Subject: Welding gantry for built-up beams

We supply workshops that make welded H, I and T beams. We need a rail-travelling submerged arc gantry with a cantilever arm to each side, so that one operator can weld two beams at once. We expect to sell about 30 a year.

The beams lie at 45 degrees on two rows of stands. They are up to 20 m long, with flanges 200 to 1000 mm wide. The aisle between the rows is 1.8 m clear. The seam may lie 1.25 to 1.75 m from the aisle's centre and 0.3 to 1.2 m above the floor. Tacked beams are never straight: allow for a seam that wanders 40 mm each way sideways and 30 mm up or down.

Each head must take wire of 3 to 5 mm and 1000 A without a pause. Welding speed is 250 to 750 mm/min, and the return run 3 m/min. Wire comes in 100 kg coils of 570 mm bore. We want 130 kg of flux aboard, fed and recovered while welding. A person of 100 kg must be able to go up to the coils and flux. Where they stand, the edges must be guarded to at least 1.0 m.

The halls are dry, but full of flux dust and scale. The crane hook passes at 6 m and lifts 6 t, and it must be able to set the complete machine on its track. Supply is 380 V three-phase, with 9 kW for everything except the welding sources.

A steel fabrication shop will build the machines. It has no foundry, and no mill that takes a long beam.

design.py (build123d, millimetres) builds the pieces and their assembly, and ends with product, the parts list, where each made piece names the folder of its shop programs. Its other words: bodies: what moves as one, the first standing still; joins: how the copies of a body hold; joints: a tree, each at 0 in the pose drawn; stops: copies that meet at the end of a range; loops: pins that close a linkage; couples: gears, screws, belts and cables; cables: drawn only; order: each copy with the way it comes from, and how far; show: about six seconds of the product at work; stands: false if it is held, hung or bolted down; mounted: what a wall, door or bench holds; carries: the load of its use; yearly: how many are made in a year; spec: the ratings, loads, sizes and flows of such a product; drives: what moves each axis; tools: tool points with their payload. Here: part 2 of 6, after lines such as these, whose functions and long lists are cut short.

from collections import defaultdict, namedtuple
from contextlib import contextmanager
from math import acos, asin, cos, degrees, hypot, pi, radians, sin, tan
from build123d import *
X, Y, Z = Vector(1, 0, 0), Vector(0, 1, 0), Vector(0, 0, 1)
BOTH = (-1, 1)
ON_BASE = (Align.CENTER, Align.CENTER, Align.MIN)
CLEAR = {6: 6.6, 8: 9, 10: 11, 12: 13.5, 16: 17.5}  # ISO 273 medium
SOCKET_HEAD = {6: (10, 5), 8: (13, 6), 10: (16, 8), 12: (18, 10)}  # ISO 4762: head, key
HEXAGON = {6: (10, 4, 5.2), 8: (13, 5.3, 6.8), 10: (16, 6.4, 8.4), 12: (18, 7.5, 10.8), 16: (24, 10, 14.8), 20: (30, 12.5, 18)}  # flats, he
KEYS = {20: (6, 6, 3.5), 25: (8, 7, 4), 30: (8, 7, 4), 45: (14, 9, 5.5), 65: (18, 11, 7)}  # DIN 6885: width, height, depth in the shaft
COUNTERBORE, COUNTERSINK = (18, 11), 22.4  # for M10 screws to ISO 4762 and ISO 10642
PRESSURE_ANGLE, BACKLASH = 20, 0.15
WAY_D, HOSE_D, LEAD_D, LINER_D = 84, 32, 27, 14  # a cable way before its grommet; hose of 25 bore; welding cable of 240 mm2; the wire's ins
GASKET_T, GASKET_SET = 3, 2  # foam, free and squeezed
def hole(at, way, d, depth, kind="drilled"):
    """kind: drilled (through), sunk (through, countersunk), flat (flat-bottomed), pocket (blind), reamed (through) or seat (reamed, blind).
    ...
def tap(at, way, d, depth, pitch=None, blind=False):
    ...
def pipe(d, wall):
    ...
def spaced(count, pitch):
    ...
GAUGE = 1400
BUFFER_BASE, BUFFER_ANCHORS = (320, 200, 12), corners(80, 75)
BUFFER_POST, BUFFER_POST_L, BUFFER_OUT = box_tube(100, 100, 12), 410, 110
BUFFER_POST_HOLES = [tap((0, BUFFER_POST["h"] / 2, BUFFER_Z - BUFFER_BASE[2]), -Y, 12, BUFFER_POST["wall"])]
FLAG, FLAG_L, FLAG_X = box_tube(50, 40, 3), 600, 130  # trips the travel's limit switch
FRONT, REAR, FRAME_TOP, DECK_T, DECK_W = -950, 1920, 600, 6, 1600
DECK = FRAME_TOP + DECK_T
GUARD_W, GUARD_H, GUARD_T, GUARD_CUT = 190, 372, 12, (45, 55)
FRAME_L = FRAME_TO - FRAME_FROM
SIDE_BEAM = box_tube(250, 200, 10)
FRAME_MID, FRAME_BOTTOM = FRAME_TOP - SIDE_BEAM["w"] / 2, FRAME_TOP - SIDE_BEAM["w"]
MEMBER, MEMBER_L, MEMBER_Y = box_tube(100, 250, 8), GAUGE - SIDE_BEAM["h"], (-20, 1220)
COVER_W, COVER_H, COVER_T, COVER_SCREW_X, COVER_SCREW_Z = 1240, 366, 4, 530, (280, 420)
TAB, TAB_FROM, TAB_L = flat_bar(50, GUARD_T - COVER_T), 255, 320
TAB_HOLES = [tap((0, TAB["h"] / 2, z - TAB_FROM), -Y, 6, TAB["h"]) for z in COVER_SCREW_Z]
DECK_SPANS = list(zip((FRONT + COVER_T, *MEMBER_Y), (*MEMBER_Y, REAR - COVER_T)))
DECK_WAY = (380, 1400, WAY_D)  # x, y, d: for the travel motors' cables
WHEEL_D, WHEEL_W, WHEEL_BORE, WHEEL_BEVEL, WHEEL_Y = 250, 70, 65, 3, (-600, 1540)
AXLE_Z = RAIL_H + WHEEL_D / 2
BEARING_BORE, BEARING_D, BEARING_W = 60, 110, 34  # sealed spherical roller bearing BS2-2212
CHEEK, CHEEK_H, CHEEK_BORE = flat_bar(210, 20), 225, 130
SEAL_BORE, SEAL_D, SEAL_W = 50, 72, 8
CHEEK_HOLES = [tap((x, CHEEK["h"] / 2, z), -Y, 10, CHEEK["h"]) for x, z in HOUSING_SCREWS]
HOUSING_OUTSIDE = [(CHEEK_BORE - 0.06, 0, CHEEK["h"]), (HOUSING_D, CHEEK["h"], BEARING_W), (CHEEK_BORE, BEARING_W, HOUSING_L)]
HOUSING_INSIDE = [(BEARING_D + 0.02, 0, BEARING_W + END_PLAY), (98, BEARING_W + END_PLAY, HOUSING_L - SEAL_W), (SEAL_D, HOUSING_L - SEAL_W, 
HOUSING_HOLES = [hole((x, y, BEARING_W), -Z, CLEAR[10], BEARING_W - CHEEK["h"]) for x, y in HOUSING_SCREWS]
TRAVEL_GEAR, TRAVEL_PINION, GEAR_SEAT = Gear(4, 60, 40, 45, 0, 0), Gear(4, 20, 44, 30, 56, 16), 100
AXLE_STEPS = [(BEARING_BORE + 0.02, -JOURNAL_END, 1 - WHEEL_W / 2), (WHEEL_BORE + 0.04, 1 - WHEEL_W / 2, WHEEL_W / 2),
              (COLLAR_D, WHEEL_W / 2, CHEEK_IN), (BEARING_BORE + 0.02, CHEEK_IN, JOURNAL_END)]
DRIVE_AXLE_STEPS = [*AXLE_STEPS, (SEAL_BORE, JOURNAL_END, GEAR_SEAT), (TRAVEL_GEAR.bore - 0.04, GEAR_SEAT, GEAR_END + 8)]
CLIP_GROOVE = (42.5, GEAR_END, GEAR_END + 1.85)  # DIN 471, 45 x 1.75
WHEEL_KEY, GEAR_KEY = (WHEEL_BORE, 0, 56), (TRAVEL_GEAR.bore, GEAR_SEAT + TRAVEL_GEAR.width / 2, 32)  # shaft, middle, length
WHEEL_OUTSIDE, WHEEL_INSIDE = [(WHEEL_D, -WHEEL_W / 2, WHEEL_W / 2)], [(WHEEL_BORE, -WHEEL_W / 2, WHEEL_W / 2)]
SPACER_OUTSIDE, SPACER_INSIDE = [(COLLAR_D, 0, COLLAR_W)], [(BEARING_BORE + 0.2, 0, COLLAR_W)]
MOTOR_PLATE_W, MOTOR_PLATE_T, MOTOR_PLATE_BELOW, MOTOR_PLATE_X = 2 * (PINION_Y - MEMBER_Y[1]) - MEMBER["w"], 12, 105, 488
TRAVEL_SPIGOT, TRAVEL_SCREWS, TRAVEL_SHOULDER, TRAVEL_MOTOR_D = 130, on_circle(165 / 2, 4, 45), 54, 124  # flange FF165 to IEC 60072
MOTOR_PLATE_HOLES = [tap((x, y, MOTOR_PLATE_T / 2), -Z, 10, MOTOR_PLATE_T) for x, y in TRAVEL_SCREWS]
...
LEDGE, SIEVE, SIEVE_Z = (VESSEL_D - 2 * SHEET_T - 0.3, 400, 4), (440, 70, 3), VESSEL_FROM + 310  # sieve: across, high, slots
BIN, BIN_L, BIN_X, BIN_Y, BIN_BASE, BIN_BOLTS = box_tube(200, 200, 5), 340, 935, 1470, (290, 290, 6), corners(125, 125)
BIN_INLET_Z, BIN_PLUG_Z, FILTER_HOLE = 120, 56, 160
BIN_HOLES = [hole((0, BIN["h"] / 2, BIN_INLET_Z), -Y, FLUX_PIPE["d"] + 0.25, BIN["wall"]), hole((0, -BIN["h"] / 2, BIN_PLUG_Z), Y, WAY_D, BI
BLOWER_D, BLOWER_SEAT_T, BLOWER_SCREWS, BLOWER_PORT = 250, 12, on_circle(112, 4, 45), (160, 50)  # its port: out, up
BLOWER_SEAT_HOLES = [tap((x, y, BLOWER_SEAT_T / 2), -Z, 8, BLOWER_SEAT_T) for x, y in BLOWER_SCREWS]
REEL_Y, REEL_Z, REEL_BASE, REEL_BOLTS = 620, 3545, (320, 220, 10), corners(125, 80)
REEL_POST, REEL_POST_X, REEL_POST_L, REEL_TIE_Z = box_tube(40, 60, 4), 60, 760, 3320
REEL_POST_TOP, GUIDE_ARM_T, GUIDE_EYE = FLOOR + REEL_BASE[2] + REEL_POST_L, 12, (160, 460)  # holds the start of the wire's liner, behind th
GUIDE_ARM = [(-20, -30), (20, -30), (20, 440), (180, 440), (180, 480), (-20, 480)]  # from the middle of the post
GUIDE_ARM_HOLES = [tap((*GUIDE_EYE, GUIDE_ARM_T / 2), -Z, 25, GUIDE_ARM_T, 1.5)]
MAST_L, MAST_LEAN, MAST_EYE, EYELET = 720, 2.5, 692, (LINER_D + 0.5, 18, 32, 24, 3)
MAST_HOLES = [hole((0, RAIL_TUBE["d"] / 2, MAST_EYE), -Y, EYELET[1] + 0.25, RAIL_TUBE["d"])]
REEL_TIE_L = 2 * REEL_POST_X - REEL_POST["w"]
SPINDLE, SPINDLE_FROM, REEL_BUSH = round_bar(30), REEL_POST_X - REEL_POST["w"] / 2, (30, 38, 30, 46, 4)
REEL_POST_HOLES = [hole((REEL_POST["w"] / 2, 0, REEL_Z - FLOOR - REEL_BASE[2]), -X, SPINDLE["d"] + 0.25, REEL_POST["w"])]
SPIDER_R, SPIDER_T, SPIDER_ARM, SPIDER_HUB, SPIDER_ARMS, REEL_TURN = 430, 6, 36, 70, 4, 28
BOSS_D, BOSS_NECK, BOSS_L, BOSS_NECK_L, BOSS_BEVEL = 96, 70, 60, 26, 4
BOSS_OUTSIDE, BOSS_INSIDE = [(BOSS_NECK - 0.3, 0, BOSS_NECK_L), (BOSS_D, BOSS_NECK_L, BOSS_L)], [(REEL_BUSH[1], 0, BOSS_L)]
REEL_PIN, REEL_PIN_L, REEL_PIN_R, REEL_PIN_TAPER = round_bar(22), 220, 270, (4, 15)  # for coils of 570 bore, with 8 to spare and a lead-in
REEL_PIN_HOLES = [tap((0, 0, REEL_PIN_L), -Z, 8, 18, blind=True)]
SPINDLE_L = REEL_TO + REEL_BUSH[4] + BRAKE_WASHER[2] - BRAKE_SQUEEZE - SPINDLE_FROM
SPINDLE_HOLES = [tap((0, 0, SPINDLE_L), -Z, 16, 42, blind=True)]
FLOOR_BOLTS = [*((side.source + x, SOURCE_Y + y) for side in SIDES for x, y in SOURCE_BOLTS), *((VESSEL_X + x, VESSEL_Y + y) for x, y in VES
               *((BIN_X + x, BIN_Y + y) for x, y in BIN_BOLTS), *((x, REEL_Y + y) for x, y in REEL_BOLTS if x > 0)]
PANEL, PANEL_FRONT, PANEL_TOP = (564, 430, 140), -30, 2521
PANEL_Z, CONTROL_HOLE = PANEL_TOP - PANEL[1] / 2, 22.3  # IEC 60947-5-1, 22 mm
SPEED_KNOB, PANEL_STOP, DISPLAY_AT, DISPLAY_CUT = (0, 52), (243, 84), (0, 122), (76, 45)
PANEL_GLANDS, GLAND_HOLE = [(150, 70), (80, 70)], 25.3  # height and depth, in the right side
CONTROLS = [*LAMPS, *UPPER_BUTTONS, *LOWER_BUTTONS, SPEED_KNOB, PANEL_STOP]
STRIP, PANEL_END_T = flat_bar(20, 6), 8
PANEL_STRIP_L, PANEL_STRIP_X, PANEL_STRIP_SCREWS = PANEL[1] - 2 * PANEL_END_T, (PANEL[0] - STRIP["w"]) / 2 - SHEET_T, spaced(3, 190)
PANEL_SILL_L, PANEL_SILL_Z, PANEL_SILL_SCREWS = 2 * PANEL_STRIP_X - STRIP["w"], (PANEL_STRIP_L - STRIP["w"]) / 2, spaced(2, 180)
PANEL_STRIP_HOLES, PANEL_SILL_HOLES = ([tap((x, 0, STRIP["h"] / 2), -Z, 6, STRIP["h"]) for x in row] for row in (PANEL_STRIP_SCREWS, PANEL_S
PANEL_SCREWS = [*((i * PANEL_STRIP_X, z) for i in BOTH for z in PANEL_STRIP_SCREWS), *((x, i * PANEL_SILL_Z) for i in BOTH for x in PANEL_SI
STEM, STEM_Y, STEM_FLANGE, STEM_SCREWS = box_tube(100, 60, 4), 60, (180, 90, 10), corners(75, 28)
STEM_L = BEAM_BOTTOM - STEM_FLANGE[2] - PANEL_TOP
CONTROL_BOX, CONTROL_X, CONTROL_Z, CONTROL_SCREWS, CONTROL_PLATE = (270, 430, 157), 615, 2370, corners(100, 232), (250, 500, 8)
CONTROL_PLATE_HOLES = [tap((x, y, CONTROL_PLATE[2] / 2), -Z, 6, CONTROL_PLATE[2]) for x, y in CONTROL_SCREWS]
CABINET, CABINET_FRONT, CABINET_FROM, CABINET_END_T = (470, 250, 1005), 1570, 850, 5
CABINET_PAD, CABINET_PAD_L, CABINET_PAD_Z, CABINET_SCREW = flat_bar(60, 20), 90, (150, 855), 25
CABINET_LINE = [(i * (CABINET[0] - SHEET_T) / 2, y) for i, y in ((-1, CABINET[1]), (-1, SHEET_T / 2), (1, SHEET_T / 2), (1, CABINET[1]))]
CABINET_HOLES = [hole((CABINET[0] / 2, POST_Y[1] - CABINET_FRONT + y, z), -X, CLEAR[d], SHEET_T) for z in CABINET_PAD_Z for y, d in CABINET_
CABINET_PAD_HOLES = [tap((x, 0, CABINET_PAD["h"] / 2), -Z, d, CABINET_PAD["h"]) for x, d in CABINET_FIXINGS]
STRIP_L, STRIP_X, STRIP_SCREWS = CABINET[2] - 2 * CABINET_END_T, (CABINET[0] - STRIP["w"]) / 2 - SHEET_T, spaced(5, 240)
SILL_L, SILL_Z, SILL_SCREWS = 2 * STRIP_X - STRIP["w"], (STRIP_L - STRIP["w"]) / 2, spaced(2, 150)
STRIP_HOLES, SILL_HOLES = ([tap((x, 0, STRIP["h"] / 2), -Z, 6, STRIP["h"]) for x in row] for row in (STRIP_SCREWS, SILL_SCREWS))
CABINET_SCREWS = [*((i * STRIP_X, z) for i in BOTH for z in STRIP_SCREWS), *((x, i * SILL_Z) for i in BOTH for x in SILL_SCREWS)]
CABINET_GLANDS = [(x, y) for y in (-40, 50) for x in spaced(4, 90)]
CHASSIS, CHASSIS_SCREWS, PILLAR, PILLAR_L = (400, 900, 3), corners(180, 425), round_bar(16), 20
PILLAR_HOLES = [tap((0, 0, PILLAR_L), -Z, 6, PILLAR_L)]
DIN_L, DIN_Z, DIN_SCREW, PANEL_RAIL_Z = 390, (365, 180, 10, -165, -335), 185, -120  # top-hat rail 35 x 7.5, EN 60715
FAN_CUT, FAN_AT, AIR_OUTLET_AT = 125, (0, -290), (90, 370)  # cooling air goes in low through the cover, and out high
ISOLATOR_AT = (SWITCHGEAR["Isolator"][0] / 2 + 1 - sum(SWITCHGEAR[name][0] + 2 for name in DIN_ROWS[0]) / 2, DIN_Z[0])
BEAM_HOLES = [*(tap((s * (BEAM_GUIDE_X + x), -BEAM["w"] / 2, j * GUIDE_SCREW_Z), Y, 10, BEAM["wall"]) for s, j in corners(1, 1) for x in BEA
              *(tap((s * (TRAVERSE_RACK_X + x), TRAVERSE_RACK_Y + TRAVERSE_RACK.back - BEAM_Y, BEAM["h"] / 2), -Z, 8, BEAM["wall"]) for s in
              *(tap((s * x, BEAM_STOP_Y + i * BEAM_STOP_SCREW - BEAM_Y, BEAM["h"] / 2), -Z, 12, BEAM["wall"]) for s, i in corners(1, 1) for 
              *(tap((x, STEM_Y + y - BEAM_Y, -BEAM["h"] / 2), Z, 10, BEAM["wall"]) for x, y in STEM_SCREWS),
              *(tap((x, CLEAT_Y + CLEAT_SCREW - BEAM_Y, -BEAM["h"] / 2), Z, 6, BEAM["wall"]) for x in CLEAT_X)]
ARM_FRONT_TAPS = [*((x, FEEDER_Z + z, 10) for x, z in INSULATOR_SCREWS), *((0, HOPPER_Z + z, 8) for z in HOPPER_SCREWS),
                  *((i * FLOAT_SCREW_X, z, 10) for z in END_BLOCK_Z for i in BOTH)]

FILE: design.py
ARM_BACK_TAPS = [*((i * ARM_SCREW_U, ARM_GUIDE_Z + z, 10) for z in ARM_GUIDE_SCREWS for i in BOTH), *((0, STATION_Z + i * STATION_SCREW, 6) for i in BOTH)]
GROMMETS = {"Deck": (WAY_D, DECK_T), "Floor": (WAY_D, FLOOR_T), "Inlet": (INLET_D, ARM["wall"]), "Outlet": (OUTLET_D, ARM["wall"])}
ARM_OUTLETS = (ARM_OUTLET_Z, HOPPER_Z + HOPPER_INLET_Z)
ARM_HOLES = [*(tap((x, -ARM["h"] / 2, z - ARM_FROM), Y, d, ARM["wall"]) for x, z, d in ARM_FRONT_TAPS),
             *(tap((x, ARM["h"] / 2, z - ARM_FROM), -Y, d, ARM["wall"]) for x, z, d in ARM_BACK_TAPS),
             *(hole((0, -ARM["h"] / 2, z - ARM_FROM), Y, OUTLET_D, ARM["wall"]) for z in ARM_OUTLETS),
             *(hole((0, ARM["h"] / 2, z - ARM_FROM), -Y, d, ARM["wall"]) for z, d in ((ARM_INLET_Z, INLET_D), (STATION_Z, 16)))]


# ================================================================ features that many pieces share
def section(stock, axis="Z", at=0):
    """A stock section, square to the axis."""
    with BuildSketch({"X": Plane.YZ, "Y": Plane.ZX, "Z": Plane.XY}[axis].offset(at)) as face:
        if stock["type"] == "box":
            RectangleRounded(stock["w"], stock["h"], stock["r"])
            RectangleRounded(stock["w"] - 2 * stock["wall"], stock["h"] - 2 * stock["wall"], stock["r"] - stock["wall"], mode=Mode.SUBTRACT)
        elif stock["type"] == "rect":
            Rectangle(stock["w"], stock["h"])
        else:
            Circle(stock["d"] / 2)
            if "wall" in stock:
                Circle(stock["d"] / 2 - stock["wall"], mode=Mode.SUBTRACT)
    return face.sketch


def pilot(bore):
    """Diameter and depth of the drilling under a blind thread or seat."""
    return (round(bore.d - bore.pitch, 1), bore.depth + 3 * bore.pitch) if bore.pitch else (bore.d - 0.25, bore.depth + 0.5)


def drill(bores):
    """Cuts holes in the piece that is being built; threads stand at their major diameter."""
    cutters = []
    for bore in bores:
        at, way = Vector(bore.at), Vector(bore.way)
        cutters.append(Solid.make_cylinder(bore.d / 2, bore.depth, Plane(at, z_dir=way)))
        if bore.kind == "sunk":
            cutters.append(Solid.make_cone(COUNTERSINK / 2, bore.d / 2, (COUNTERSINK - bore.d) / 2, Plane(at, z_dir=way)))
        elif bore.kind in ("blind tap", "seat", "pocket"):
            d, depth = (bore.d, bore.depth) if bore.kind == "pocket" else pilot(bore)
            cutters += [Solid.make_cylinder(d / 2, depth, Plane(at, z_dir=way)), Solid.make_cone(d / 2, 0, 0.3 * d, Plane(at + way * depth, z_dir=way))]
    for cutter in cutters:
        add(cutter, mode=Mode.SUBTRACT)


def contour(steps, inside=False, first=1, last=1):
    """(radius, z) along steps of (diameter, from, to), with the standing corners chamfered."""
    out = -1 if inside else 1
    points = []
    for k, (d, start, end) in enumerate(steps):
        before = first if k == 0 else 0.5 * (out * (d - steps[k - 1][0]) > 0)
        after = last if k == len(steps) - 1 else 0.5 * (out * (d - steps[k + 1][0]) > 0)
        points += [(d / 2 - out * before, start)] * bool(before) + [(d / 2, start + before), (d / 2, end - after)] + [(d / 2 - out * after, end)] * bool(after)
    return points


def turned(outside, inside=(), first=1, last=1, groove=None, mouth=0.5):
    """Half section of a turned piece; a groove is (diameter, from, to)."""
    rim = contour(outside, False, first, last)
    core = contour(inside, True, mouth, mouth) if inside else [(0, rim[0][1]), (0, rim[-1][1])]
    with BuildSketch(Plane.XZ) as half:
        Polygon(*rim, *core[::-1], align=None)
        if groove:
            with Locations((groove[0] / 2, groove[1])):
                Rectangle(max(d for d, _, _ in outside), groove[2] - groove[1], align=Align.MIN, mode=Mode.SUBTRACT)
    return half.sketch


def bent(line, plane=Plane.XY):
    """Section of a sheet along its middle line, which turns left; inside radius one thickness."""
    ways = [(Vector(b) - Vector(a)).normalized() for a, b in zip(line, line[1:])]
    lefts = [Z.cross(a + b) / (1 + a.dot(b)) for a, b in zip([ways[0], *ways], [*ways, ways[-1]])]
    inner, outer = ([Vector(p) + left * (i * SHEET_T / 2) for p, left in zip(line, lefts)] for i in (1, -1))
    with BuildSketch(plane) as face:
        with BuildLine():
            FilletPolyline(*inner, radius=SHEET_T)
            FilletPolyline(*outer, radius=2 * SHEET_T)
            Line(inner[0], outer[0])
            Line(inner[-1], outer[-1])
        make_face()
    return face.sketch


def toothed(gear, at=0):
    """Face of a gear with involute teeth, one of them on +x; its bore and keyway are cut later."""
    pitch_r, angle = gear.module * gear.teeth / 2, radians(PRESSURE_ANGLE)
    base, tip, root = pitch_r * cos(angle), pitch_r + gear.module, pitch_r - 1.25 * gear.module
    low = max(base, root)

    def point(r, side, tooth):
        lean = acos(min(base / r, 1))
        half = ((pi * gear.module - 2 * BACKLASH) / (4 * pitch_r) + tan(angle) - angle - tan(lean) + lean) * max(base / r, 1)
        return r * cos(tooth + side * half), r * sin(tooth + side * half)

    edges, step = [], 2 * pi / gear.teeth
    for k in range(gear.teeth):
        for side in BOTH:
            edges.append(Edge.make_spline([Vector(point(low + (tip - low) * f * f, side, k * step)) for f in (0, 0.3, 0.55, 0.8, 1)]))
            if root < base:
                edges.append(Edge.make_line(point(root, side, k * step), point(low, side, k * step)))
        edges.append(Edge.make_three_point_arc(point(tip, -1, k * step), point(tip, 0, k * step), point(tip, 1, k * step)))
        edges.append(Edge.make_three_point_arc(point(root, 1, k * step), point(root, 0, (k + 0.5) * step), point(root, -1, (k + 1) * step)))
    face = Face(Wire(edges))
    return face.fillet_2d(0.35 * gear.module, [v for v in face.vertices() if hypot(v.X, v.Y) < root + 0.001]).moved(Pos(0, 0, at))


def hub_keyway(bore):
    """Width of a hub's keyway, and its floor from the axis."""
    width, height, depth = KEYS[bore]
    return width, bore / 2 + height - depth + 0.3


def cut_hub_keyway(bore):
    width, floor = hub_keyway(bore)
    Box(floor, width, 400, align=(Align.MIN, Align.CENTER, Align.CENTER), mode=Mode.SUBTRACT)


def key_face(shaft, middle, length):
    """Outline of a parallel key, on the floor of its seat."""
    width, _, depth = KEYS[shaft]
    with BuildSketch(Plane((shaft / 2 - depth, 0, middle), x_dir=Z, z_dir=X)) as face:
        SlotOverall(length, width)
    return face.sketch


def gear_blank(gear):
    length = gear.hub_length + gear.width
    return [(gear.hub, 0, gear.hub_length)] * bool(gear.hub) + [(gear.module * (gear.teeth + 2), gear.hub_length, length)], [(gear.bore, 0, length)]


def set_screw_hole(gear):
    return [tap((-gear.hub / 2, 0, gear.hub_length / 2), X, 8, (gear.hub - gear.bore) / 2 + 1)] * bool(gear.hub)


def spur_gear(gear):
    with BuildPart() as wheel:
        extrude(toothed(gear, gear.hub_length), gear.width, dir=Z)
        if gear.hub:
            Cylinder(gear.hub / 2, gear.hub_length, align=ON_BASE)
        revolve(turned(*gear_blank(gear)), Axis.Z, mode=Mode.INTERSECT)
        cut_hub_keyway(gear.bore)
        drill(set_screw_hole(gear))
    return wheel.part


def rack_gaps(rack):
    pitch = pi * rack.module
    return spaced(2 * int(rack.length / 2 / pitch - 1) + 1, pitch)


def rack_holes(rack, sunk=False):
    return [hole((x, -rack.back, rack.side / 2), -Z, CLEAR[rack.screw], rack.side, "sunk" if sunk else "drilled") for x in rack.screws]


def straight_rack(rack, sunk=False):
    """Along x, with its pitch line on the axis and its teeth toward +y."""
    m, slope = rack.module, tan(radians(PRESSURE_ANGLE))
    half = (pi * m + 2 * BACKLASH) / 4
    gap = [(half + m * slope, m), (half - 1.25 * m * slope, -1.25 * m), (1.25 * m * slope - half, -1.25 * m), (-half - m * slope, m)]
    with BuildPart() as bar:
        with BuildSketch():
            Polygon((-rack.length / 2, m), (-rack.length / 2, m - rack.side), (rack.length / 2, m - rack.side), (rack.length / 2, m),
                    *[(x + dx, y) for x in rack_gaps(rack)[::-1] for dx, y in gap], align=None)
        extrude(amount=rack.side / 2, both=True)
        drill(rack_holes(rack, sunk))
    return bar.part


def cut_length(stock, length, axis="Z", bores=(), start=0):
    """A length of stock along an axis, with its holes."""
    with BuildPart() as piece:
        extrude(section(stock, axis, start), length)
        drill(bores)
    return piece.part


def centred_length(stock, length, axis, bores=()):
    return cut_length(stock, length, axis, bores, -length / 2)


def flat_plate(size, holes=(), bores=(), radius=5):
    """A plate (width, height, thickness) about its middle, with cut holes (x, y, d) and drilled ones."""
    with BuildPart() as plate:
        with BuildSketch():
            RectangleRounded(size[0], size[1], radius)
            for x, y, d in holes:
                with Locations((x, y)):
                    Circle(d / 2, mode=Mode.SUBTRACT)
        extrude(amount=size[2] / 2, both=True)
        drill(bores)
    return plate.part


def round_plate(outside, bore, thickness, holes=(), bores=()):
    """A disc or a ring about its middle, with cut holes (x, y, d) and drilled ones."""
    with BuildPart() as plate:
        with BuildSketch():
            Circle(outside / 2)
            for x, y, d in [*holes, *[(0, 0, bore)] * bool(bore)]:
                with Locations((x, y)):
                    Circle(d / 2, mode=Mode.SUBTRACT)
        extrude(amount=thickness / 2, both=True)
        drill(bores)
    return plate.part


def sized(points, d):
    return [(x, y, d) for x, y in points]


# ================================================================ track and carriage
def make_buffer_base():
    return flat_plate(BUFFER_BASE, sized(BUFFER_ANCHORS, CLEAR[16]))


def make_buffer_post():
    return cut_length(BUFFER_POST, BUFFER_POST_L, "Z", BUFFER_POST_HOLES)


def make_limit_flag():
    return cut_length(FLAG, FLAG_L, "Y")


def make_side_beam():
    return cut_length(SIDE_BEAM, FRAME_L, "Y", SIDE_BEAM_HOLES)


def make_cross_member():
    return centred_length(MEMBER, MEMBER_L, "X")


def make_front_member():
    return centred_length(MEMBER, MEMBER_L, "X", FRONT_MEMBER_HOLES)


def make_rear_member():
    return centred_length(MEMBER, MEMBER_L, "X", REAR_MEMBER_HOLES)


def make_corner_guard():
    across, up = GUARD_CUT
    with BuildPart() as guard:
        with BuildSketch():
            Polygon((0, 0), (GUARD_W - across, 0), (GUARD_W, up), (GUARD_W, GUARD_H - up), (GUARD_W - across, GUARD_H), (0, GUARD_H), align=None)
        extrude(amount=GUARD_T / 2, both=True)
    return guard.part


def make_cover_tab():
    return cut_length(TAB, TAB_L, "Z", TAB_HOLES)


def make_end_cover():
    holes = [*((i * COVER_SCREW_X, z, CLEAR[6]) for i in BOTH for z in COVER_SCREW_Z), *((x, STEP_FOOT_Z, CLEAR[8]) for x in STEP_SCREW_X)]
    return flat_plate((COVER_W - 2, COVER_H, COVER_T), [(x, z - DECK + COVER_H / 2, d) for x, z, d in holes], radius=2)


def make_step_pad():
    return centred_length(TAB, STEP_PAD_L, "X", STEP_PAD_HOLES)


def make_step_tread():
    return centred_length(STEP, STEP_L, "X")


def make_step_side():
    with BuildPart() as side:
        with BuildSketch():
            Polygon(*STEP_SIDE, align=None)
        extrude(amount=STEP_SIDE_T / 2, both=True)
    return side.part


def deck_plate(span, holes):
    """One sheet of the deck, notched round the post pads; the tread pattern is left plain."""
    middle = sum(span) / 2
    with BuildPart() as plate:
        with BuildSketch():
            Rectangle(DECK_W, span[1] - span[0])
            for y in POST_Y:
                with Locations(*[(s * (GAUGE / 2 + 20), y - middle) for s in BOTH]):
                    RectangleRounded(PAD["w"] + 56, PAD["w"] + 16, 5, mode=Mode.SUBTRACT)
            for x, y, d in holes:
                with Locations((x, y - middle)):
                    Circle(d / 2, mode=Mode.SUBTRACT)
        extrude(amount=DECK_T / 2, both=True)
    return plate.part


def make_front_deck():
    return deck_plate(DECK_SPANS[0], sized([*((s * CORNER_X, y) for s in BOTH for y in SIDE_FOOT_Y), *((x, CORNER_Y) for x in FRONT_FOOT_X)], CLEAR[8]))


def make_middle_deck():
    return deck_plate(DECK_SPANS[1], [])


def make_rear_deck():
    return deck_plate(DECK_SPANS[2], [DECK_WAY, *((x, LADDER_Y, CLEAR[8]) for x in LADDER_FOOT_X)])


def make_wheel_cheek():
    with BuildPart() as cheek:
        extrude(section(CHEEK, "Z", FRAME_BOTTOM - AXLE_Z - CHEEK_H), CHEEK_H)
        Cylinder(CHEEK_BORE / 2, CHEEK["h"], rotation=(90, 0, 0), mode=Mode.SUBTRACT)
        drill(CHEEK_HOLES)
    return cheek.part


def make_wheel():
    with BuildPart() as wheel:
        revolve(turned(WHEEL_OUTSIDE, WHEEL_INSIDE, WHEEL_BEVEL, WHEEL_BEVEL), Axis.Z)
        cut_hub_keyway(WHEEL_BORE)
    return wheel.part


def make_axle():
    with BuildPart() as axle:
        revolve(turned(AXLE_STEPS), Axis.Z)
        extrude(key_face(*WHEEL_KEY), 10, mode=Mode.SUBTRACT)
    return axle.part


def make_drive_axle():
    with BuildPart() as axle:
        revolve(turned(DRIVE_AXLE_STEPS, groove=CLIP_GROOVE), Axis.Z)
        for key in (WHEEL_KEY, GEAR_KEY):
            extrude(key_face(*key), 10, mode=Mode.SUBTRACT)
    return axle.part


def make_axle_spacer():
    with BuildPart() as spacer:
        revolve(turned(SPACER_OUTSIDE, SPACER_INSIDE), Axis.Z)
    return spacer.part


def make_bearing_housing():
    with BuildPart() as housing:
        revolve(turned(HOUSING_OUTSIDE, HOUSING_INSIDE), Axis.Z)
        drill(HOUSING_HOLES)
    return housing.part


def make_travel_gear():
    return spur_gear(TRAVEL_GEAR)


def make_travel_pinion():
    return spur_gear(TRAVEL_PINION)


def make_motor_plate():
    with BuildPart() as plate:
        with BuildSketch():
            with Locations((0, -MOTOR_PLATE_BELOW)):
                Rectangle(MOTOR_PLATE_W, FRAME_TOP - AXLE_Z + MOTOR_PLATE_BELOW, align=(Align.CENTER, Align.MIN))
            Circle(TRAVEL_SPIGOT / 2 + 0.5, mode=Mode.SUBTRACT)  # room to set the backlash
        extrude(amount=MOTOR_PLATE_T / 2, both=True)
        drill(MOTOR_PLATE_HOLES)
    return plate.part


def make_roller_hanger():
    return cut_length(ROLLER_HANGER, ROLLER_HANGER_L)


def make_roller_foot():
    return cut_length(ROLLER_FOOT, ROLLER_FOOT_X[1] - ROLLER_FOOT_X[0], "X", ROLLER_FOOT_HOLES, ROLLER_FOOT_X[0])


# ================================================================ guardrails and ladder
def make_rail_foot():
    return flat_plate(FOOT, [(0, 0, 10), *((i * FOOT_SCREW, 0, CLEAR[8]) for i in BOTH)], radius=10)


def make_corner_post():
    return cut_length(RAIL_POST, CORNER_POST_L)


def make_rail_hoop():
    with BuildPart() as hoop:
        with BuildLine(Plane.XZ) as path:
            FilletPolyline((0, 0), (0, HOOP_H), (HOOP_W, HOOP_H), radius=HOOP_R)
        sweep(section(RAIL_TUBE), path.line)
    return hoop.part


def make_mid_rail():
    return cut_length(RAIL_TUBE, MID_RAIL_L)


def make_ladder_stile():
    return cut_length(RAIL_POST, LADDER_L)


def make_ladder_rung():
    return cut_length(RAIL_TUBE, RUNG_L)


def make_ladder_lug():
    return flat_plate(LUG, [(LUG_SCREW, 0, CLEAR[6])])


def make_fence_foot():
    return flat_plate(FENCE_FOOT)


def make_fence_post():
    return cut_length(FENCE_POST, FENCE_POST_L)


def make_side_rail():
    return cut_length(RAIL_TUBE, SIDE_RAIL_L)


def make_short_rear_rail():
    return cut_length(RAIL_TUBE, SHORT_RAIL_L)


def make_long_rear_rail():
    return cut_length(RAIL_TUBE, LONG_RAIL_L)


def make_outer_rear_rail():
    return cut_length(RAIL_TUBE, OUTER_RAIL_L)


def make_side_toe_board():
    return cut_length(TOE_BOARD, SIDE_BOARD_L)


def make_short_toe_board():
    return cut_length(TOE_BOARD, SHORT_BOARD_L)


def make_long_toe_board():
    return cut_length(TOE_BOARD, LONG_BOARD_L)


# ================================================================ posts, crossbeam and platform
def make_post():
    return cut_length(POST, POST_TO - POST_FROM)


def make_post_pad():
    return centred_length(PAD, PAD["w"], "X", PAD_HOLES)


def make_post_flange():
    return centred_length(FLANGE, FLANGE["w"], "X", FLANGE_HOLES)


def make_gusset():
    out, up, thickness = GUSSET
    with BuildPart() as gusset:
        with BuildSketch():
            Polygon((0, 0), (out, 0), (out, 8), (8, up), (0, up), align=None)
        extrude(amount=thickness / 2, both=True)
    return gusset.part


def make_brace():
    slope = radians(BRACE_ANGLE)
    with BuildPart() as brace:
        extrude(section(BRACE, "Z", -BRACE["w"]), BRACE_L + 2 * BRACE["w"])
        split(bisect_by=Plane((0, 0, 0), z_dir=(sin(slope), 0, cos(slope))), keep=Keep.TOP)
        split(bisect_by=Plane((0, 0, BRACE_L), z_dir=(-cos(slope), 0, sin(slope))), keep=Keep.BOTTOM)
    return brace.part


def make_brace_pad():
    return centred_length(BRACE_PAD, BRACE_PAD_L, "X", BRACE_PAD_HOLES)


def make_brace_flange():
    return centred_length(BRACE_FLANGE, BRACE_PAD_L, "X", BRACE_FLANGE_HOLES)


def make_crossbeam():
    return centred_length(BEAM, BEAM_L - 2 * BEAM_CAP_T, "X", BEAM_HOLES)


def make_beam_cap():
    return flat_plate((BEAM["w"] - 6, BEAM["h"] - 6, BEAM_CAP_T), radius=BEAM["r"] - 3)


def make_rear_beam():
    return centred_length(REAR_BEAM, BEAM_L, "X", REAR_BEAM_HOLES)


def make_joist():
    return cut_length(JOIST, JOIST_L, "Y")


def make_short_bearer():
    return centred_length(BEARER, SHORT_BEARER_L, "X")


def make_long_bearer():
    return centred_length(BEARER, LONG_BEARER_L, "X")


def floor_plate(start, end):
    """One sheet of the platform's floor; turned over, it serves the other side."""
    x0, y0 = (start + end) / 2, (BEAM["w"] + FLOOR_REAR) / 2
    holes = [(x - x0, y - y0, d) for x, y, d in (*sized(FLOOR_BOLTS, CLEAR[12]), FLOOR_WAY) if start < x < end]
    with BuildPart() as sheet:
        add(flat_plate((end - start, FLOOR_REAR - BEAM["w"], FLOOR_T), holes, radius=2))
        with BuildSketch(), Locations(*[(FENCE_X + 10 - x0, y - y0) for y in FENCE_Y[:2]]):
            RectangleRounded(FOOT_NOTCH + 20, FOOT_NOTCH, 5)
        extrude(amount=FLOOR_T, both=True, mode=Mode.SUBTRACT)
    return sheet.part


def make_inner_floor():
    return floor_plate(0, FLOOR_SPLIT)


def make_outer_floor():
    return floor_plate(FLOOR_SPLIT, BEAM_L / 2)


def make_chain_tray():
    return cut_length(TRAY, TRAY_L, "X", TRAY_HOLES)


def make_beam_guide():
    return centred_length(BEAM_GUIDE, BEAM_GUIDE_L, "X", BEAM_GUIDE_HOLES)


def make_traverse_rack():
    return straight_rack(TRAVERSE_RACK)


def make_saddle_stop():
    return cut_length(BEAM_STOP, BEAM_STOP_L, "Z", BEAM_STOP_HOLES)


# ================================================================ saddle and arm
def make_saddle_plate():
    with BuildPart() as plate:
        with BuildSketch():
            RectangleRounded(SADDLE_W, SADDLE_TO - SADDLE_FROM, 10, align=(Align.CENTER, Align.MIN))
            with Locations((LIFT_U, LIFT_Z - SADDLE_FROM)):
                Circle(LIFT_HOLE / 2, mode=Mode.SUBTRACT)
        extrude(amount=SADDLE_T / 2, both=True)
        drill(SADDLE_HOLES)
    return plate.part


def make_motor_shelf():
    with BuildPart() as shelf:
        with BuildSketch():
            with Locations((0, SADDLE_BACK - TRAVERSE_Y)):
                Rectangle(SHELF_W, SHELF_TO - SADDLE_BACK, align=(Align.CENTER, Align.MIN))
            Circle(SHELF_HOLE / 2, mode=Mode.SUBTRACT)
        extrude(amount=SHELF_T / 2, both=True)
        drill(SHELF_HOLES)
    return shelf.part


def make_roller_block():
    """Carries one roller for a guide bar's edge and one for each of its faces."""
    with BuildPart() as block:
        Box(BLOCK_L, BLOCK_T, BLOCK_BASE, align=ON_BASE)
        Box(BLOCK_TOWER, BLOCK_T, BLOCK_H, align=(Align.MAX, Align.CENTER, Align.MIN))
        drill(BLOCK_FACE_HOLES + BLOCK_TOP_HOLES + BLOCK_LOCK_HOLES)
    return block.part


def make_traverse_pinion():
    return spur_gear(TRAVERSE_PINION)


def make_lift_pinion():
    return spur_gear(LIFT_PINION)


def make_lift_stop():
    return cut_length(STOP, LIFT_STOP_L)


def make_stop_pin():
    return cut_length(STOP_PIN, LIFT_STOP_L, "Z", STOP_PIN_HOLES)


def make_arm():
    return cut_length(ARM, ARM_L, "Z", ARM_HOLES)


def make_arm_cap():
    """Closes the arm and reaches back over the saddle to the cable chain."""
    with BuildPart() as cap:
        with BuildSketch() as outline:
            Polygon(*ARM_CAP, align=None)
            fillet(outline.vertices(), ARM["r"])
        extrude(amount=ARM_CAP_T / 2, both=True)
        drill(ARM_CAP_HOLES)
    return cap.part


def make_arm_guide():
    return centred_length(ARM_GUIDE, ARM_GUIDE_L, "Z", ARM_GUIDE_HOLES)


def make_lift_rack():
    with BuildPart() as rack:
        add(straight_rack(LIFT_RACK, sunk=True))
        drill(RACK_POCKETS)
    return rack.part


def make_name_plate():
    return flat_plate(NAME_PLATE)


def make_feeder_insulator():
    return centred_length(INSULATOR, INSULATOR_L, "Z", INSULATOR_HOLES)


def make_hopper_side():
    with BuildPart() as side:
        extrude(bent(HOPPER_LINE), HOPPER_D, dir=Z)
    return side.part


def make_hopper_floor():
    holes = ((0, HOPPER_OUTLET, G1 + 0.25), (*LINER_TUBE_AT, LINER_TUBE["d"] + 0.4))
    return flat_plate((HOPPER_FLOOR + 6, HOPPER_D, SHEET_T), [(x, y - HOPPER_D / 2, d) for x, y, d in holes], radius=1)


def hopper_outline():
    half = HOPPER_W / 2
    return [(-half, HOPPER_H), (-half, HOPPER_TAPER - 1), (-HOPPER_FLOOR / 2 - 1, 0), (HOPPER_FLOOR / 2 + 1, 0), (half, HOPPER_TAPER - 1), (half, HOPPER_H)]


def make_hopper_front():
    with BuildPart() as front:
        with BuildSketch():
            Polygon(*hopper_outline(), align=None)
            with Locations((0, LEVEL_Z)):
                Circle(SWITCH_D / 2 + 1, mode=Mode.SUBTRACT)
        extrude(amount=SHEET_T / 2, both=True)
    return front.part


def make_level_boss():
    return cut_length(LEVEL_BOSS, LEVEL_BOSS_L, "Z", LEVEL_BOSS_HOLES)


def make_hopper_back():
    with BuildPart() as back:
        with BuildSketch():
            Polygon(*hopper_outline(), align=None)
            with Locations((-HOPPER_U, sum(HOPPER_SCREWS) / 2)):
                RectangleRounded(50, HOPPER_SCREWS[1] - HOPPER_SCREWS[0] + 36, 10)
            with Locations(*[(-HOPPER_U, z) for z in HOPPER_SCREWS]):
                Circle(CLEAR[8] / 2, mode=Mode.SUBTRACT)
            with Locations((-HOPPER_U, HOPPER_INLET_Z)):
                Circle(OUTLET_D / 2 + 4.5, mode=Mode.SUBTRACT)  # round the arm's grommet
        extrude(amount=HOPPER_BACK_T / 2, both=True)
    return back.part

def make_hopper_roof():
    depth = HOPPER_D + SHEET_T
    holes = ((*VENT_AT, VENT_D), (*LINER_TUBE_AT, LINER_TUBE["d"] + 0.4))
    return flat_plate((HOPPER_W, depth, SHEET_T), [(x, y - depth / 2, d) for x, y, d in holes], radius=1)


def make_liner_tube():
    return cut_length(LINER_TUBE, LINER_TUBE_L)


# ================================================================ seam tracker and torch
def make_float_block():
    return centred_length(END_BLOCK, SLIDE_W, "X", ROD_SEATS + END_BLOCK_HOLES + ROD_SCREW_HOLES)


def make_float_rod():
    return cut_length(ROD, ROD_L)


def make_switch_lug():
    return cut_length(SWITCH_LUG, SWITCH_LUG_L, "Y", SWITCH_LUG_HOLES, -SWITCH_LUG_NOSE)


def make_float_hanger():
    """Rides on the four ball bearing units and carries the swing bar; its fork limits the swing."""
    top, bottom = SLIDER_FROM + SLIDER_L + HANGER_LAND - SWING_Z, TIES[0][1] - 20
    with BuildPart() as hanger:
        with BuildSketch():
            with Locations((0, (top + bottom) / 2)):
                RectangleRounded(HANGER_W, top - bottom, 8)
            with Locations((0, bottom)):
                RectangleRounded(2 * FORK_HALF, 90, 6, mode=Mode.SUBTRACT)
            Circle(SWING_BAR["d"] / 2 + 0.2, mode=Mode.SUBTRACT)
            with Locations(*[(x, SLIDER_FROM + z - SWING_Z) for x, z in HANGER_SCREWS]):
                Circle(CLEAR[6] / 2, mode=Mode.SUBTRACT)
        extrude(amount=HANGER_T / 2, both=True)
    return hanger.part


def make_swing_bar():
    return centred_length(SWING_BAR, SWING_BAR_L, "Y", SWING_BAR_HOLES)


def make_tracker_leg():
    with BuildPart() as leg:
        with BuildSketch() as outline:
            Polygon(*LEG, align=None)
            fillet(outline.vertices(), 10)
        extrude(amount=LEG_T / 2, both=True)
        drill(LEG_HOLES)
    return leg.part


def make_tie_bar():
    return cut_length(TIE, TIE_L)


def make_torch_carrier():
    """Carries the balance weight at its inner end and the cross slide at its foot."""
    with BuildPart() as carrier:
        with BuildSketch() as outline:
            Polygon(*CARRIER, align=None)
            fillet(outline.vertices(), 12)
            with Locations(*TIES):
                Circle(TIE["d"] / 2 + 0.2, mode=Mode.SUBTRACT)
            with Locations((WEIGHT_AT[0] - WEIGHT_SLOT / 2, WEIGHT_AT[1])):
                SlotCenterToCenter(WEIGHT_SLOT, CLEAR[16], mode=Mode.SUBTRACT)
            with Locations(*[(TORCH_U + x, CROSS_Z + z) for x, z in CROSS_SCREWS]):
                Circle(CLEAR[8] / 2, mode=Mode.SUBTRACT)
        extrude(amount=CARRIER_T / 2, both=True)
    return carrier.part


def make_torch_quadrant():
    reach = TILT_RANGE - degrees((SLOT_W - 10) / 2 / SLOT_R)
    with BuildPart() as quadrant:
        with BuildSketch() as outline:
            Polygon(*QUADRANT, align=None)
            fillet(outline.vertices(), 10)
            with Locations(*[(x, CROSS_Z - TILT_Z + z) for x, z in TABLE_SCREWS]):
                Circle(CLEAR[6] / 2, mode=Mode.SUBTRACT)
            with BuildLine(mode=Mode.PRIVATE) as slot:
                CenterArc((0, 0), SLOT_R, 90 - reach, 2 * reach)
            SlotArc(slot.wire(), SLOT_W, mode=Mode.SUBTRACT)
        extrude(amount=QUADRANT_T / 2, both=True)
        drill(QUADRANT_HOLES)
    return quadrant.part


def make_leg_plate():
    return flat_plate(LEG_PLATE, radius=3)


def make_balance_weight():
    return cut_length(WEIGHT, WEIGHT_L, "Y", WEIGHT_HOLES, -WEIGHT_L)


def fork_cheek(bores):
    with BuildPart() as fork:
        with BuildSketch() as outline:
            Polygon((-GUIDE_ROLLER_OUT, 2), (-FORK_NOSE, -FORK_NOSE), (FORK_NOSE, -FORK_NOSE), (FORK_NOSE, FORK_NOSE), (-GUIDE_ROLLER_OUT, FORK_H), align=None)
            fillet(outline.vertices().filter_by_position(Axis.X, -FORK_NOSE, FORK_NOSE), 12)
        extrude(amount=FORK_T / 2, both=True)
        drill(bores)
    return fork.part


def make_roller_fork():
    return fork_cheek(FORK_HOLES)


def make_tapped_fork():
    return fork_cheek(TAPPED_FORK_HOLES)


def make_guide_roller():
    """Its two bevelled rims run on the web and the flange of the beam."""
    with BuildPart() as roller:
        revolve(turned(GUIDE_ROLLER_OUTSIDE, GUIDE_ROLLER_INSIDE, GUIDE_ROLLER_BEVEL, GUIDE_ROLLER_BEVEL, GUIDE_ROLLER_GROOVE), Axis.Z)
    return roller.part


def make_roller_pin():
    return centred_length(ROLLER_PIN, ROLLER_PIN_L, "Z")


def make_front_pipe_holder():
    return cut_length(HOLDER, HOLDER_OUT[0] + HOLDER_NOSE, "Y", FRONT_HOLDER_HOLES)


def make_rear_pipe_holder():
    return cut_length(HOLDER, HOLDER_OUT[1] + HOLDER_NOSE, "Y", REAR_HOLDER_HOLES)


def make_nozzle_arm():
    return cut_length(HOLDER, HOLDER_OUT[2] + HOLDER_NOSE, "Y", NOZZLE_ARM_HOLES)


def make_nozzle_foot():
    return flat_plate(NOZZLE_FOOT, [(i * NOZZLE_SCREW, 0, CLEAR[8]) for i in BOTH])


def make_flux_pipe():
    return cut_length(FLUX_PIPE, FLUX_PIPE_L)


def make_torch_clamp():
    return cut_length(CLAMP, CLAMP_L, "Z", CLAMP_HOLES)


def make_torch_tube():
    return cut_length(TORCH, TORCH_L, "Z", TORCH_HOLES)


def make_torch_lug():
    return cut_length(TORCH_LUG, TORCH_LUG_L, "Y", TORCH_LUG_HOLES)


def make_contact_tip():
    with BuildPart() as tip:
        revolve(turned(TIP_OUTSIDE, TIP_INSIDE, TIP_NOSE, TIP_LEAD, TIP_GROOVE, mouth=0), Axis.Z)
        with Locations(*[(0, i * (TIP_FLATS[0] + 4) / 2, -TIP_FLATS[1]) for i in BOTH]):
            Box(TIP_OUTSIDE[0][0], 4, TIP_FLATS[1], align=ON_BASE, mode=Mode.SUBTRACT)
    return tip.part


def make_torch_sleeve():
    with BuildPart() as sleeve:
        revolve(turned(SLEEVE_OUTSIDE, SLEEVE_INSIDE, SLEEVE_NOSE, mouth=0), Axis.Z)
        drill(SLEEVE_HOLES)
    return sleeve.part


# ================================================================ flux recovery and wire reels
def make_vessel_shell():
    with BuildPart() as shell:
        extrude(section(pipe(VESSEL_D, SHEET_T)), VESSEL_H)
    return shell.part


def make_vessel_cone():
    (hole_r, _), (tip_r, _), (rim_r, rim_z) = CONE_INSIDE
    lean = SHEET_T / 2 ** 0.5
    with BuildPart() as cone:
        with BuildSketch(Plane.XZ):
            Polygon((hole_r, 0), (tip_r + SHEET_T * tan(pi / 8), 0), (rim_r + lean, rim_z - lean), *CONE_INSIDE[::-1], align=None)
        revolve(axis=Axis.Z)
    return cone.part


def make_sieve_ledge():
    return round_plate(*LEDGE)


def make_vessel_rim():
    return round_plate(LID_D, VESSEL_D + 0.3, RIM_T, bores=RIM_HOLES)


def make_lid_gasket():
    return round_plate(LID_D, VESSEL_D + 4, GASKET_T, sized(LID_KNOBS, 12))


def make_vessel_lid():
    return round_plate(LID_D, 0, LID_T, [*sized(LID_KNOBS, 12), *((0, i * VESSEL_INLET, FLUX_PIPE["d"] + 0.4) for i in BOTH)])


def make_hose_stub():
    return cut_length(FLUX_PIPE, STUB_L)


def make_bin_base():
    return flat_plate(BIN_BASE, sized(BIN_BOLTS, CLEAR[12]), radius=15)


def make_dust_bin():
    return cut_length(BIN, BIN_L, "Z", BIN_HOLES)


def make_blower_seat():
    return flat_plate((BLOWER_D, BLOWER_D, BLOWER_SEAT_T), [(0, 0, FILTER_HOLE)], BLOWER_SEAT_HOLES, 30)


def make_vessel_leg():
    return cut_length(VESSEL_LEG, VESSEL_LEG_L)


def make_vessel_base():
    return round_plate(*VESSEL_BASE, sized(VESSEL_BOLTS, CLEAR[12]))


def make_reel_base():
    return flat_plate(REEL_BASE, sized(REEL_BOLTS, CLEAR[12]), radius=15)


def make_reel_post():
    return cut_length(REEL_POST, REEL_POST_L, "Z", REEL_POST_HOLES)


def make_reel_tie():
    return cut_length(RAIL_POST, REEL_TIE_L)


def make_wire_guide_arm():
    with BuildPart() as arm:
        with BuildSketch() as outline:
            Polygon(*GUIDE_ARM, align=None)
            fillet(outline.vertices(), REEL_POST["r"])
        extrude(amount=GUIDE_ARM_T / 2, both=True)
        drill(GUIDE_ARM_HOLES)
    return arm.part


def make_wire_mast():
    """From its eye the wire's liner swings in one wide arc to the feeder, wherever the arm stands."""
    lean = radians(MAST_LEAN)
    with BuildPart() as mast:
        extrude(section(RAIL_TUBE, "Z", -RAIL_TUBE["d"]), MAST_L + RAIL_TUBE["d"])
        split(bisect_by=Plane((0, 0, 0), z_dir=(sin(lean), 0, cos(lean))), keep=Keep.TOP)
        drill(MAST_HOLES)
    return mast.part


def make_reel_spindle():
    return cut_length(SPINDLE, SPINDLE_L, "Z", SPINDLE_HOLES)


def make_reel_spider():
    with BuildPart() as spider:
        with BuildSketch():
            Circle(SPIDER_HUB)
            with PolarLocations(SPIDER_R / 2, SPIDER_ARMS):
                SlotOverall(SPIDER_R, SPIDER_ARM)
            Circle(BOSS_NECK / 2, mode=Mode.SUBTRACT)
            with PolarLocations(REEL_PIN_R, SPIDER_ARMS):
                Circle(CLEAR[8] / 2, mode=Mode.SUBTRACT)
        extrude(amount=SPIDER_T / 2, both=True)
    return spider.part


def make_reel_boss():
    with BuildPart() as boss:
        revolve(turned(BOSS_OUTSIDE, BOSS_INSIDE, last=BOSS_BEVEL), Axis.Z)
    return boss.part


def make_reel_pin():
    radius, (down, back) = REEL_PIN["d"] / 2, REEL_PIN_TAPER
    with BuildPart() as pin:
        with BuildSketch(Plane.XZ):
            Polygon((0, 0), (radius, 0), (radius, REEL_PIN_L - back), (radius - down, REEL_PIN_L), (0, REEL_PIN_L), align=None)
        revolve(axis=Axis.Z)
        drill(REEL_PIN_HOLES)
    return pin.part


# ================================================================ panel and cabinet
def make_panel_case():
    """Face and sides in one fold; the face looks along -z."""
    width, height, depth = PANEL
    with BuildPart() as case:
        line = [(i * (width - SHEET_T) / 2, z) for i, z in ((-1, depth), (-1, SHEET_T / 2), (1, SHEET_T / 2), (1, depth))]
        extrude(bent(line, Plane.XZ), height / 2, both=True)
        with BuildSketch():
            with Locations(*[(-x, y) for x, y in CONTROLS]):
                Circle(CONTROL_HOLE / 2)
            with Locations(DISPLAY_AT):
                Rectangle(*DISPLAY_CUT)
        extrude(amount=SHEET_T, mode=Mode.SUBTRACT)
        drill([hole((-width / 2, y, z), X, GLAND_HOLE, SHEET_T) for y, z in PANEL_GLANDS])
    return case.part


def make_panel_end():
    return flat_plate((PANEL[0] - 2 * SHEET_T, PANEL[2] - SHEET_T, PANEL_END_T), radius=3)


def frame_gasket(width, height, strip_l, sill_l, screws):
    with BuildPart() as gasket:
        add(flat_plate((width, height, GASKET_T), sized(screws, CLEAR[6])))
        with BuildSketch():
            RectangleRounded(sill_l, strip_l - 2 * STRIP["w"], 3)
        extrude(amount=GASKET_T, both=True, mode=Mode.SUBTRACT)
    return gasket.part


def make_panel_gasket():
    return frame_gasket(*PANEL[:2], PANEL_STRIP_L, PANEL_SILL_L, PANEL_SCREWS)


def make_panel_sill():
    return centred_length(STRIP, PANEL_SILL_L, "X", PANEL_SILL_HOLES)


def make_panel_back():
    return flat_plate((*PANEL[:2], SHEET_T), sized(PANEL_SCREWS, CLEAR[6]))


def make_panel_strip():
    return centred_length(STRIP, PANEL_STRIP_L, "X", PANEL_STRIP_HOLES)


def make_panel_stem():
    return cut_length(STEM, STEM_L)


def make_stem_flange():
    return flat_plate(STEM_FLANGE, [(0, 0, 20), *sized(STEM_SCREWS, CLEAR[10])])


def make_control_plate():
    return flat_plate(CONTROL_PLATE, bores=CONTROL_PLATE_HOLES)


def make_cabinet_pad():
    return centred_length(CABINET_PAD, CABINET_PAD_L, "X", CABINET_PAD_HOLES)


def make_cabinet_wall():
    with BuildPart() as wall:
        extrude(bent(CABINET_LINE), CABINET[2], dir=Z)
        drill(CABINET_HOLES)
    return wall.part


def make_cabinet_strip():
    return centred_length(STRIP, STRIP_L, "X", STRIP_HOLES)


def make_cabinet_sill():
    return centred_length(STRIP, SILL_L, "X", SILL_HOLES)


def make_cabinet_gasket():
    return frame_gasket(CABINET[0], CABINET[2], STRIP_L, SILL_L, CABINET_SCREWS)


def make_cabinet_roof():
    return flat_plate((CABINET[0] - 2 * SHEET_T, CABINET[1] - SHEET_T, CABINET_END_T), radius=3)


def make_gland_plate():
    return flat_plate((CABINET[0] - 2 * SHEET_T, CABINET[1] - SHEET_T, CABINET_END_T), sized(CABINET_GLANDS, GLAND_HOLE), radius=3)


def make_cabinet_cover():
    with BuildPart() as cover:
        add(flat_plate((CABINET[0], CABINET[2], SHEET_T), [*sized(CABINET_SCREWS, CLEAR[6]), (*ISOLATOR_AT, CONTROL_HOLE)]))
        with BuildSketch(), Locations(FAN_AT, AIR_OUTLET_AT):
            RectangleRounded(FAN_CUT, FAN_CUT, 2)
        extrude(amount=SHEET_T, both=True, mode=Mode.SUBTRACT)
    return cover.part


def make_chassis_pillar():
    return cut_length(PILLAR, PILLAR_L, "Z", PILLAR_HOLES)


def make_chassis_plate():
    return flat_plate(CHASSIS, sized([*CHASSIS_SCREWS, *((i * DIN_SCREW, z) for z in DIN_Z for i in BOTH)], CLEAR[6]))


# ================================================================ bought parts
def cuboid(x, y, z, mode=Mode.ADD):
    add(Solid.make_box(x[1] - x[0], y[1] - y[0], z[1] - z[0], Plane((x[0], y[0], z[0]))), mode=mode)


def barrel(d, start, end, at=(0, 0, 0), way=Z, mode=Mode.ADD):
    add(Solid.make_cylinder(d / 2, end - start, Plane(Vector(at) + way * start, z_dir=way)), mode=mode)


def hexagon(flats, start, end, mode=Mode.ADD):
    with BuildSketch(Plane.XY.offset(start)) as face:
        RegularPolygon(flats / 2, 6, major_radius=False)
    extrude(face.sketch, end - start, mode=mode)


def ring(bore, outside, length, flange=0, flange_t=0):
    with BuildPart() as part:
        barrel(outside, 0, length)
        if flange:
            barrel(flange, 0, flange_t)
        barrel(bore, 0, length, mode=Mode.SUBTRACT)
    return part.part


def make_socket_screw(d, length):
    with BuildPart() as screw:
        barrel(d, -length, 0)
        barrel(SOCKET_HEAD[d][0], 0, d)
        hexagon(SOCKET_HEAD[d][1], 0.45 * d, d, Mode.SUBTRACT)
    return screw.part


def make_button_screw(d, length):
    with BuildPart() as screw:
        barrel(d, -length, 0)
        barrel(1.75 * d, 0, 0.2 * d)
        with Locations((0, 0, 0.2 * d)):
            Cone(0.875 * d, 0.42 * d, 0.35 * d, align=ON_BASE)
        hexagon(SOCKET_HEAD[d][1] - 1, 0.2 * d, 0.55 * d, Mode.SUBTRACT)
    return screw.part


def make_sunk_screw(d, length):
    with BuildPart() as screw:
        barrel(d, -length, 0)
        Cone(d / 2, COUNTERSINK / 2, (COUNTERSINK - d) / 2, align=(Align.CENTER, Align.CENTER, Align.MAX))
        hexagon(6, -4, 0, Mode.SUBTRACT)
    return screw.part


def make_set_screw(d, length):
    with BuildPart() as screw:
        barrel(d, -length, 0)
        chamfer(screw.edges().sort_by(Axis.Z)[0], 0.6)
        hexagon(d / 2, -d / 2, 0, Mode.SUBTRACT)
    return screw.part


def make_bolt(d, length):
    with BuildPart() as bolt:
        barrel(d, -length, 0)
        hexagon(HEXAGON[d][0], 0, HEXAGON[d][1])
    return bolt.part


def make_nut(d, thin=False):
    with BuildPart() as nut:
        hexagon(HEXAGON[d][0], 0, d / 2 if thin else HEXAGON[d][2])
        barrel(d, 0, d, mode=Mode.SUBTRACT)
    return nut.part


def make_lock_nut(d, flats, height):
    with BuildPart() as nut:
        hexagon(flats, 0, height)
        barrel(d, 0, height, mode=Mode.SUBTRACT)
    return nut.part


def make_grommet(d, wall):
    """Lies in a hole of d, in a wall from z = 0 down."""
    with BuildPart() as grommet:
        barrel(d, -wall, 0)
        barrel(d + 8, 0, 2)
        with Locations((0, 0, -wall - 3)):
            Cone(d / 2 - 0.5, d / 2 + 1.5, 3, align=ON_BASE)
        barrel(d - 8, -wall - 3, 2, mode=Mode.SUBTRACT)
    return grommet.part


def make_tube_cap(tube):
    inside = tube["w"] - 2 * tube["wall"]
    with BuildPart() as cap:
        with BuildSketch():
            RectangleRounded(tube["w"], tube["h"], tube["r"])
        extrude(amount=4)
        chamfer(cap.edges().group_by(Axis.Z)[-1], 2)
        with BuildSketch():
            RectangleRounded(inside, inside, tube["r"] - tube["wall"])
        extrude(amount=-14)
    return cap.part


def make_mast_cap():
    bore = RAIL_TUBE["d"] - 2 * RAIL_TUBE["wall"]
    with BuildPart() as cap:
        barrel(RAIL_TUBE["d"], 0, 4)
        chamfer(cap.edges().sort_by(Axis.Z)[-1], 2)
        barrel(bore - 3, -12, 0)
        for z in (-4, -8, -12):  # ribs that fold back in the tube
            barrel(bore + 0.6, z, z + 1)
    return cap.part


def make_gate_hinge():
    """From the post's inner face, at the height of the lower rail; the spring is left off."""
    with BuildPart() as hinge:
        cuboid((-12, 12), (-6, 0), (-28, GATE_H))
        for z in (-28, GATE_H - 8):
            cuboid((-12, 12), (-GATE_AXIS - 12, 0), (z, z + 8))
        barrel(12, -24, GATE_H - 4, (0, -GATE_AXIS, 0))
    return hinge.part


def make_gate_leaf():
    """Drawn shut, with its buffer on the far post, so that it opens inward only."""
    reach = LADDER_X[1] - LADDER_X[0]
    with BuildPart() as leaf:
        for x in (0, -reach):
            barrel(26, -20, GATE_H - 9, (x, -GATE_AXIS, 0))
        for z in (0, FENCE_Z[1] - FENCE_Z[0]):
            barrel(22, 0, reach, (0, -GATE_AXIS, z), -X)
        barrel(20, 0, GATE_AXIS, (-reach, -GATE_AXIS, 300), Y)
        barrel(12.1, -21, GATE_H, (0, -GATE_AXIS, 0), mode=Mode.SUBTRACT)
    return leaf.part


def make_shoulder_screw(d, length, thread, thread_l):
    with BuildPart() as screw:
        barrel(thread, -thread_l, 0)
        barrel(d - 0.05, 0, length)
        barrel(1.5 * d, length, length + 0.7 * d)
        hexagon(d / 2, length + 0.25 * d, length + 0.7 * d, Mode.SUBTRACT)
    return screw.part


def make_star_knob(d, thread, stud):
    with BuildPart() as knob:
        with BuildSketch(Plane.XY.offset(0.33 * d)):
            Circle(d / 2)
            with PolarLocations(0.58 * d, 7):
                Circle(0.16 * d, mode=Mode.SUBTRACT)
        extrude(amount=0.32 * d)
        barrel(0.38 * d, 0, 0.33 * d)
        barrel(thread, -stud, 0)
    return knob.part


def make_key(shaft, middle, length):
    """Drawn where it lies on its shaft."""
    with BuildPart() as key:
        extrude(key_face(shaft, middle, length), KEYS[shaft][1])
    return key.part


def make_circlip():
    with BuildPart() as clip:
        with BuildSketch():
            with Locations((0.8, 0)):
                Circle(25.2)
            with Locations((-24.5, 0)):
                RectangleRounded(8, 18, 2)
            Circle(CLIP_GROOVE[0] / 2, mode=Mode.SUBTRACT)
            Rectangle(30, 3, align=(Align.MAX, Align.CENTER), mode=Mode.SUBTRACT)
        extrude(amount=1.75)
    return clip.part


def make_bearing_ring(inner):
    """The rollers are drawn as one with the inner ring, in the outer ring's spherical race."""
    race, middle = 48, (0, 0, BEARING_W / 2)
    with BuildPart() as bearing:
        revolve(turned([(BEARING_D, 0, BEARING_W)], [(BEARING_BORE, 0, BEARING_W)], mouth=1), Axis.Z)
        with Locations(middle):
            Sphere(race if inner else race + 0.05, mode=Mode.INTERSECT if inner else Mode.SUBTRACT)
    return bearing.part


def make_end_cap():
    with BuildPart() as cap:
        barrel(SEAL_D, 0, SEAL_W)
        barrel(SEAL_D - 6, 0, SEAL_W - 2, mode=Mode.SUBTRACT)
    return cap.part


def make_cam_follower(d, width, stud, stud_l):
    """The stud's eccentricity of 0.5 and the turning outer ring are drawn as one."""
    with BuildPart() as follower:
        barrel(d, 0.8, 0.8 + width)
        barrel(0.72 * d, 0, width + 1.5)
        barrel(stud, -stud_l, 0)
        hexagon(8, width - 4, width + 1.5, Mode.SUBTRACT)
        hexagon(8, -stud_l, 6 - stud_l, Mode.SUBTRACT)
    return follower.part


def make_guide_bed(length, screws):
    """Along z, behind a guide bar whose running edge lies toward +x; it follows the tube's corner."""
    corner = (GUIDE_W / 2 - GUIDE_PROUD - BEAM["r"], BED_T + BEAM["r"])
    with BuildPart() as bed:
        with BuildSketch():
            with Locations((-GUIDE_W / 2, 0)):
                Rectangle(BED_W, corner[1], align=Align.MIN)
            with Locations((corner[0] + BEAM["r"], BED_T)):
                RectangleRounded(4 * BEAM["r"], 4 * BEAM["r"], BEAM["r"], align=(Align.MAX, Align.MIN), mode=Mode.SUBTRACT)
        extrude(amount=length / 2 - 10, both=True)
        drill([hole((-GUIDE_SCREW, 0, z), Y, GUIDE_HOLE, BED_T) for z in screws])
    return bed.part


def make_ball_unit():
    """About its bore, with its mounting face toward -y."""
    width, height, length = BALL_UNIT
    with BuildPart() as housing:
        cuboid((-width / 2, width / 2), (-BALL_UNIT_AXIS, height - BALL_UNIT_AXIS), (-length / 2, length / 2))
        chamfer(housing.edges().filter_by(Axis.Z).group_by(Axis.Y)[-1], 6)
        barrel(ROD["d"], -length / 2, length / 2, mode=Mode.SUBTRACT)
        drill([hole((x, -BALL_UNIT_AXIS, z), Y, 6, 12) for x, z in BALL_UNIT_SCREWS])
    return housing.part


def dovetail(play):
    """Section of the cross slide's way."""
    with BuildSketch(Plane.YZ) as way:
        Polygon((-16 - play, 14), (16 + play, 14), (22 + play, 24 + play), (-22 - play, 24 + play), align=None)
    return way.sketch
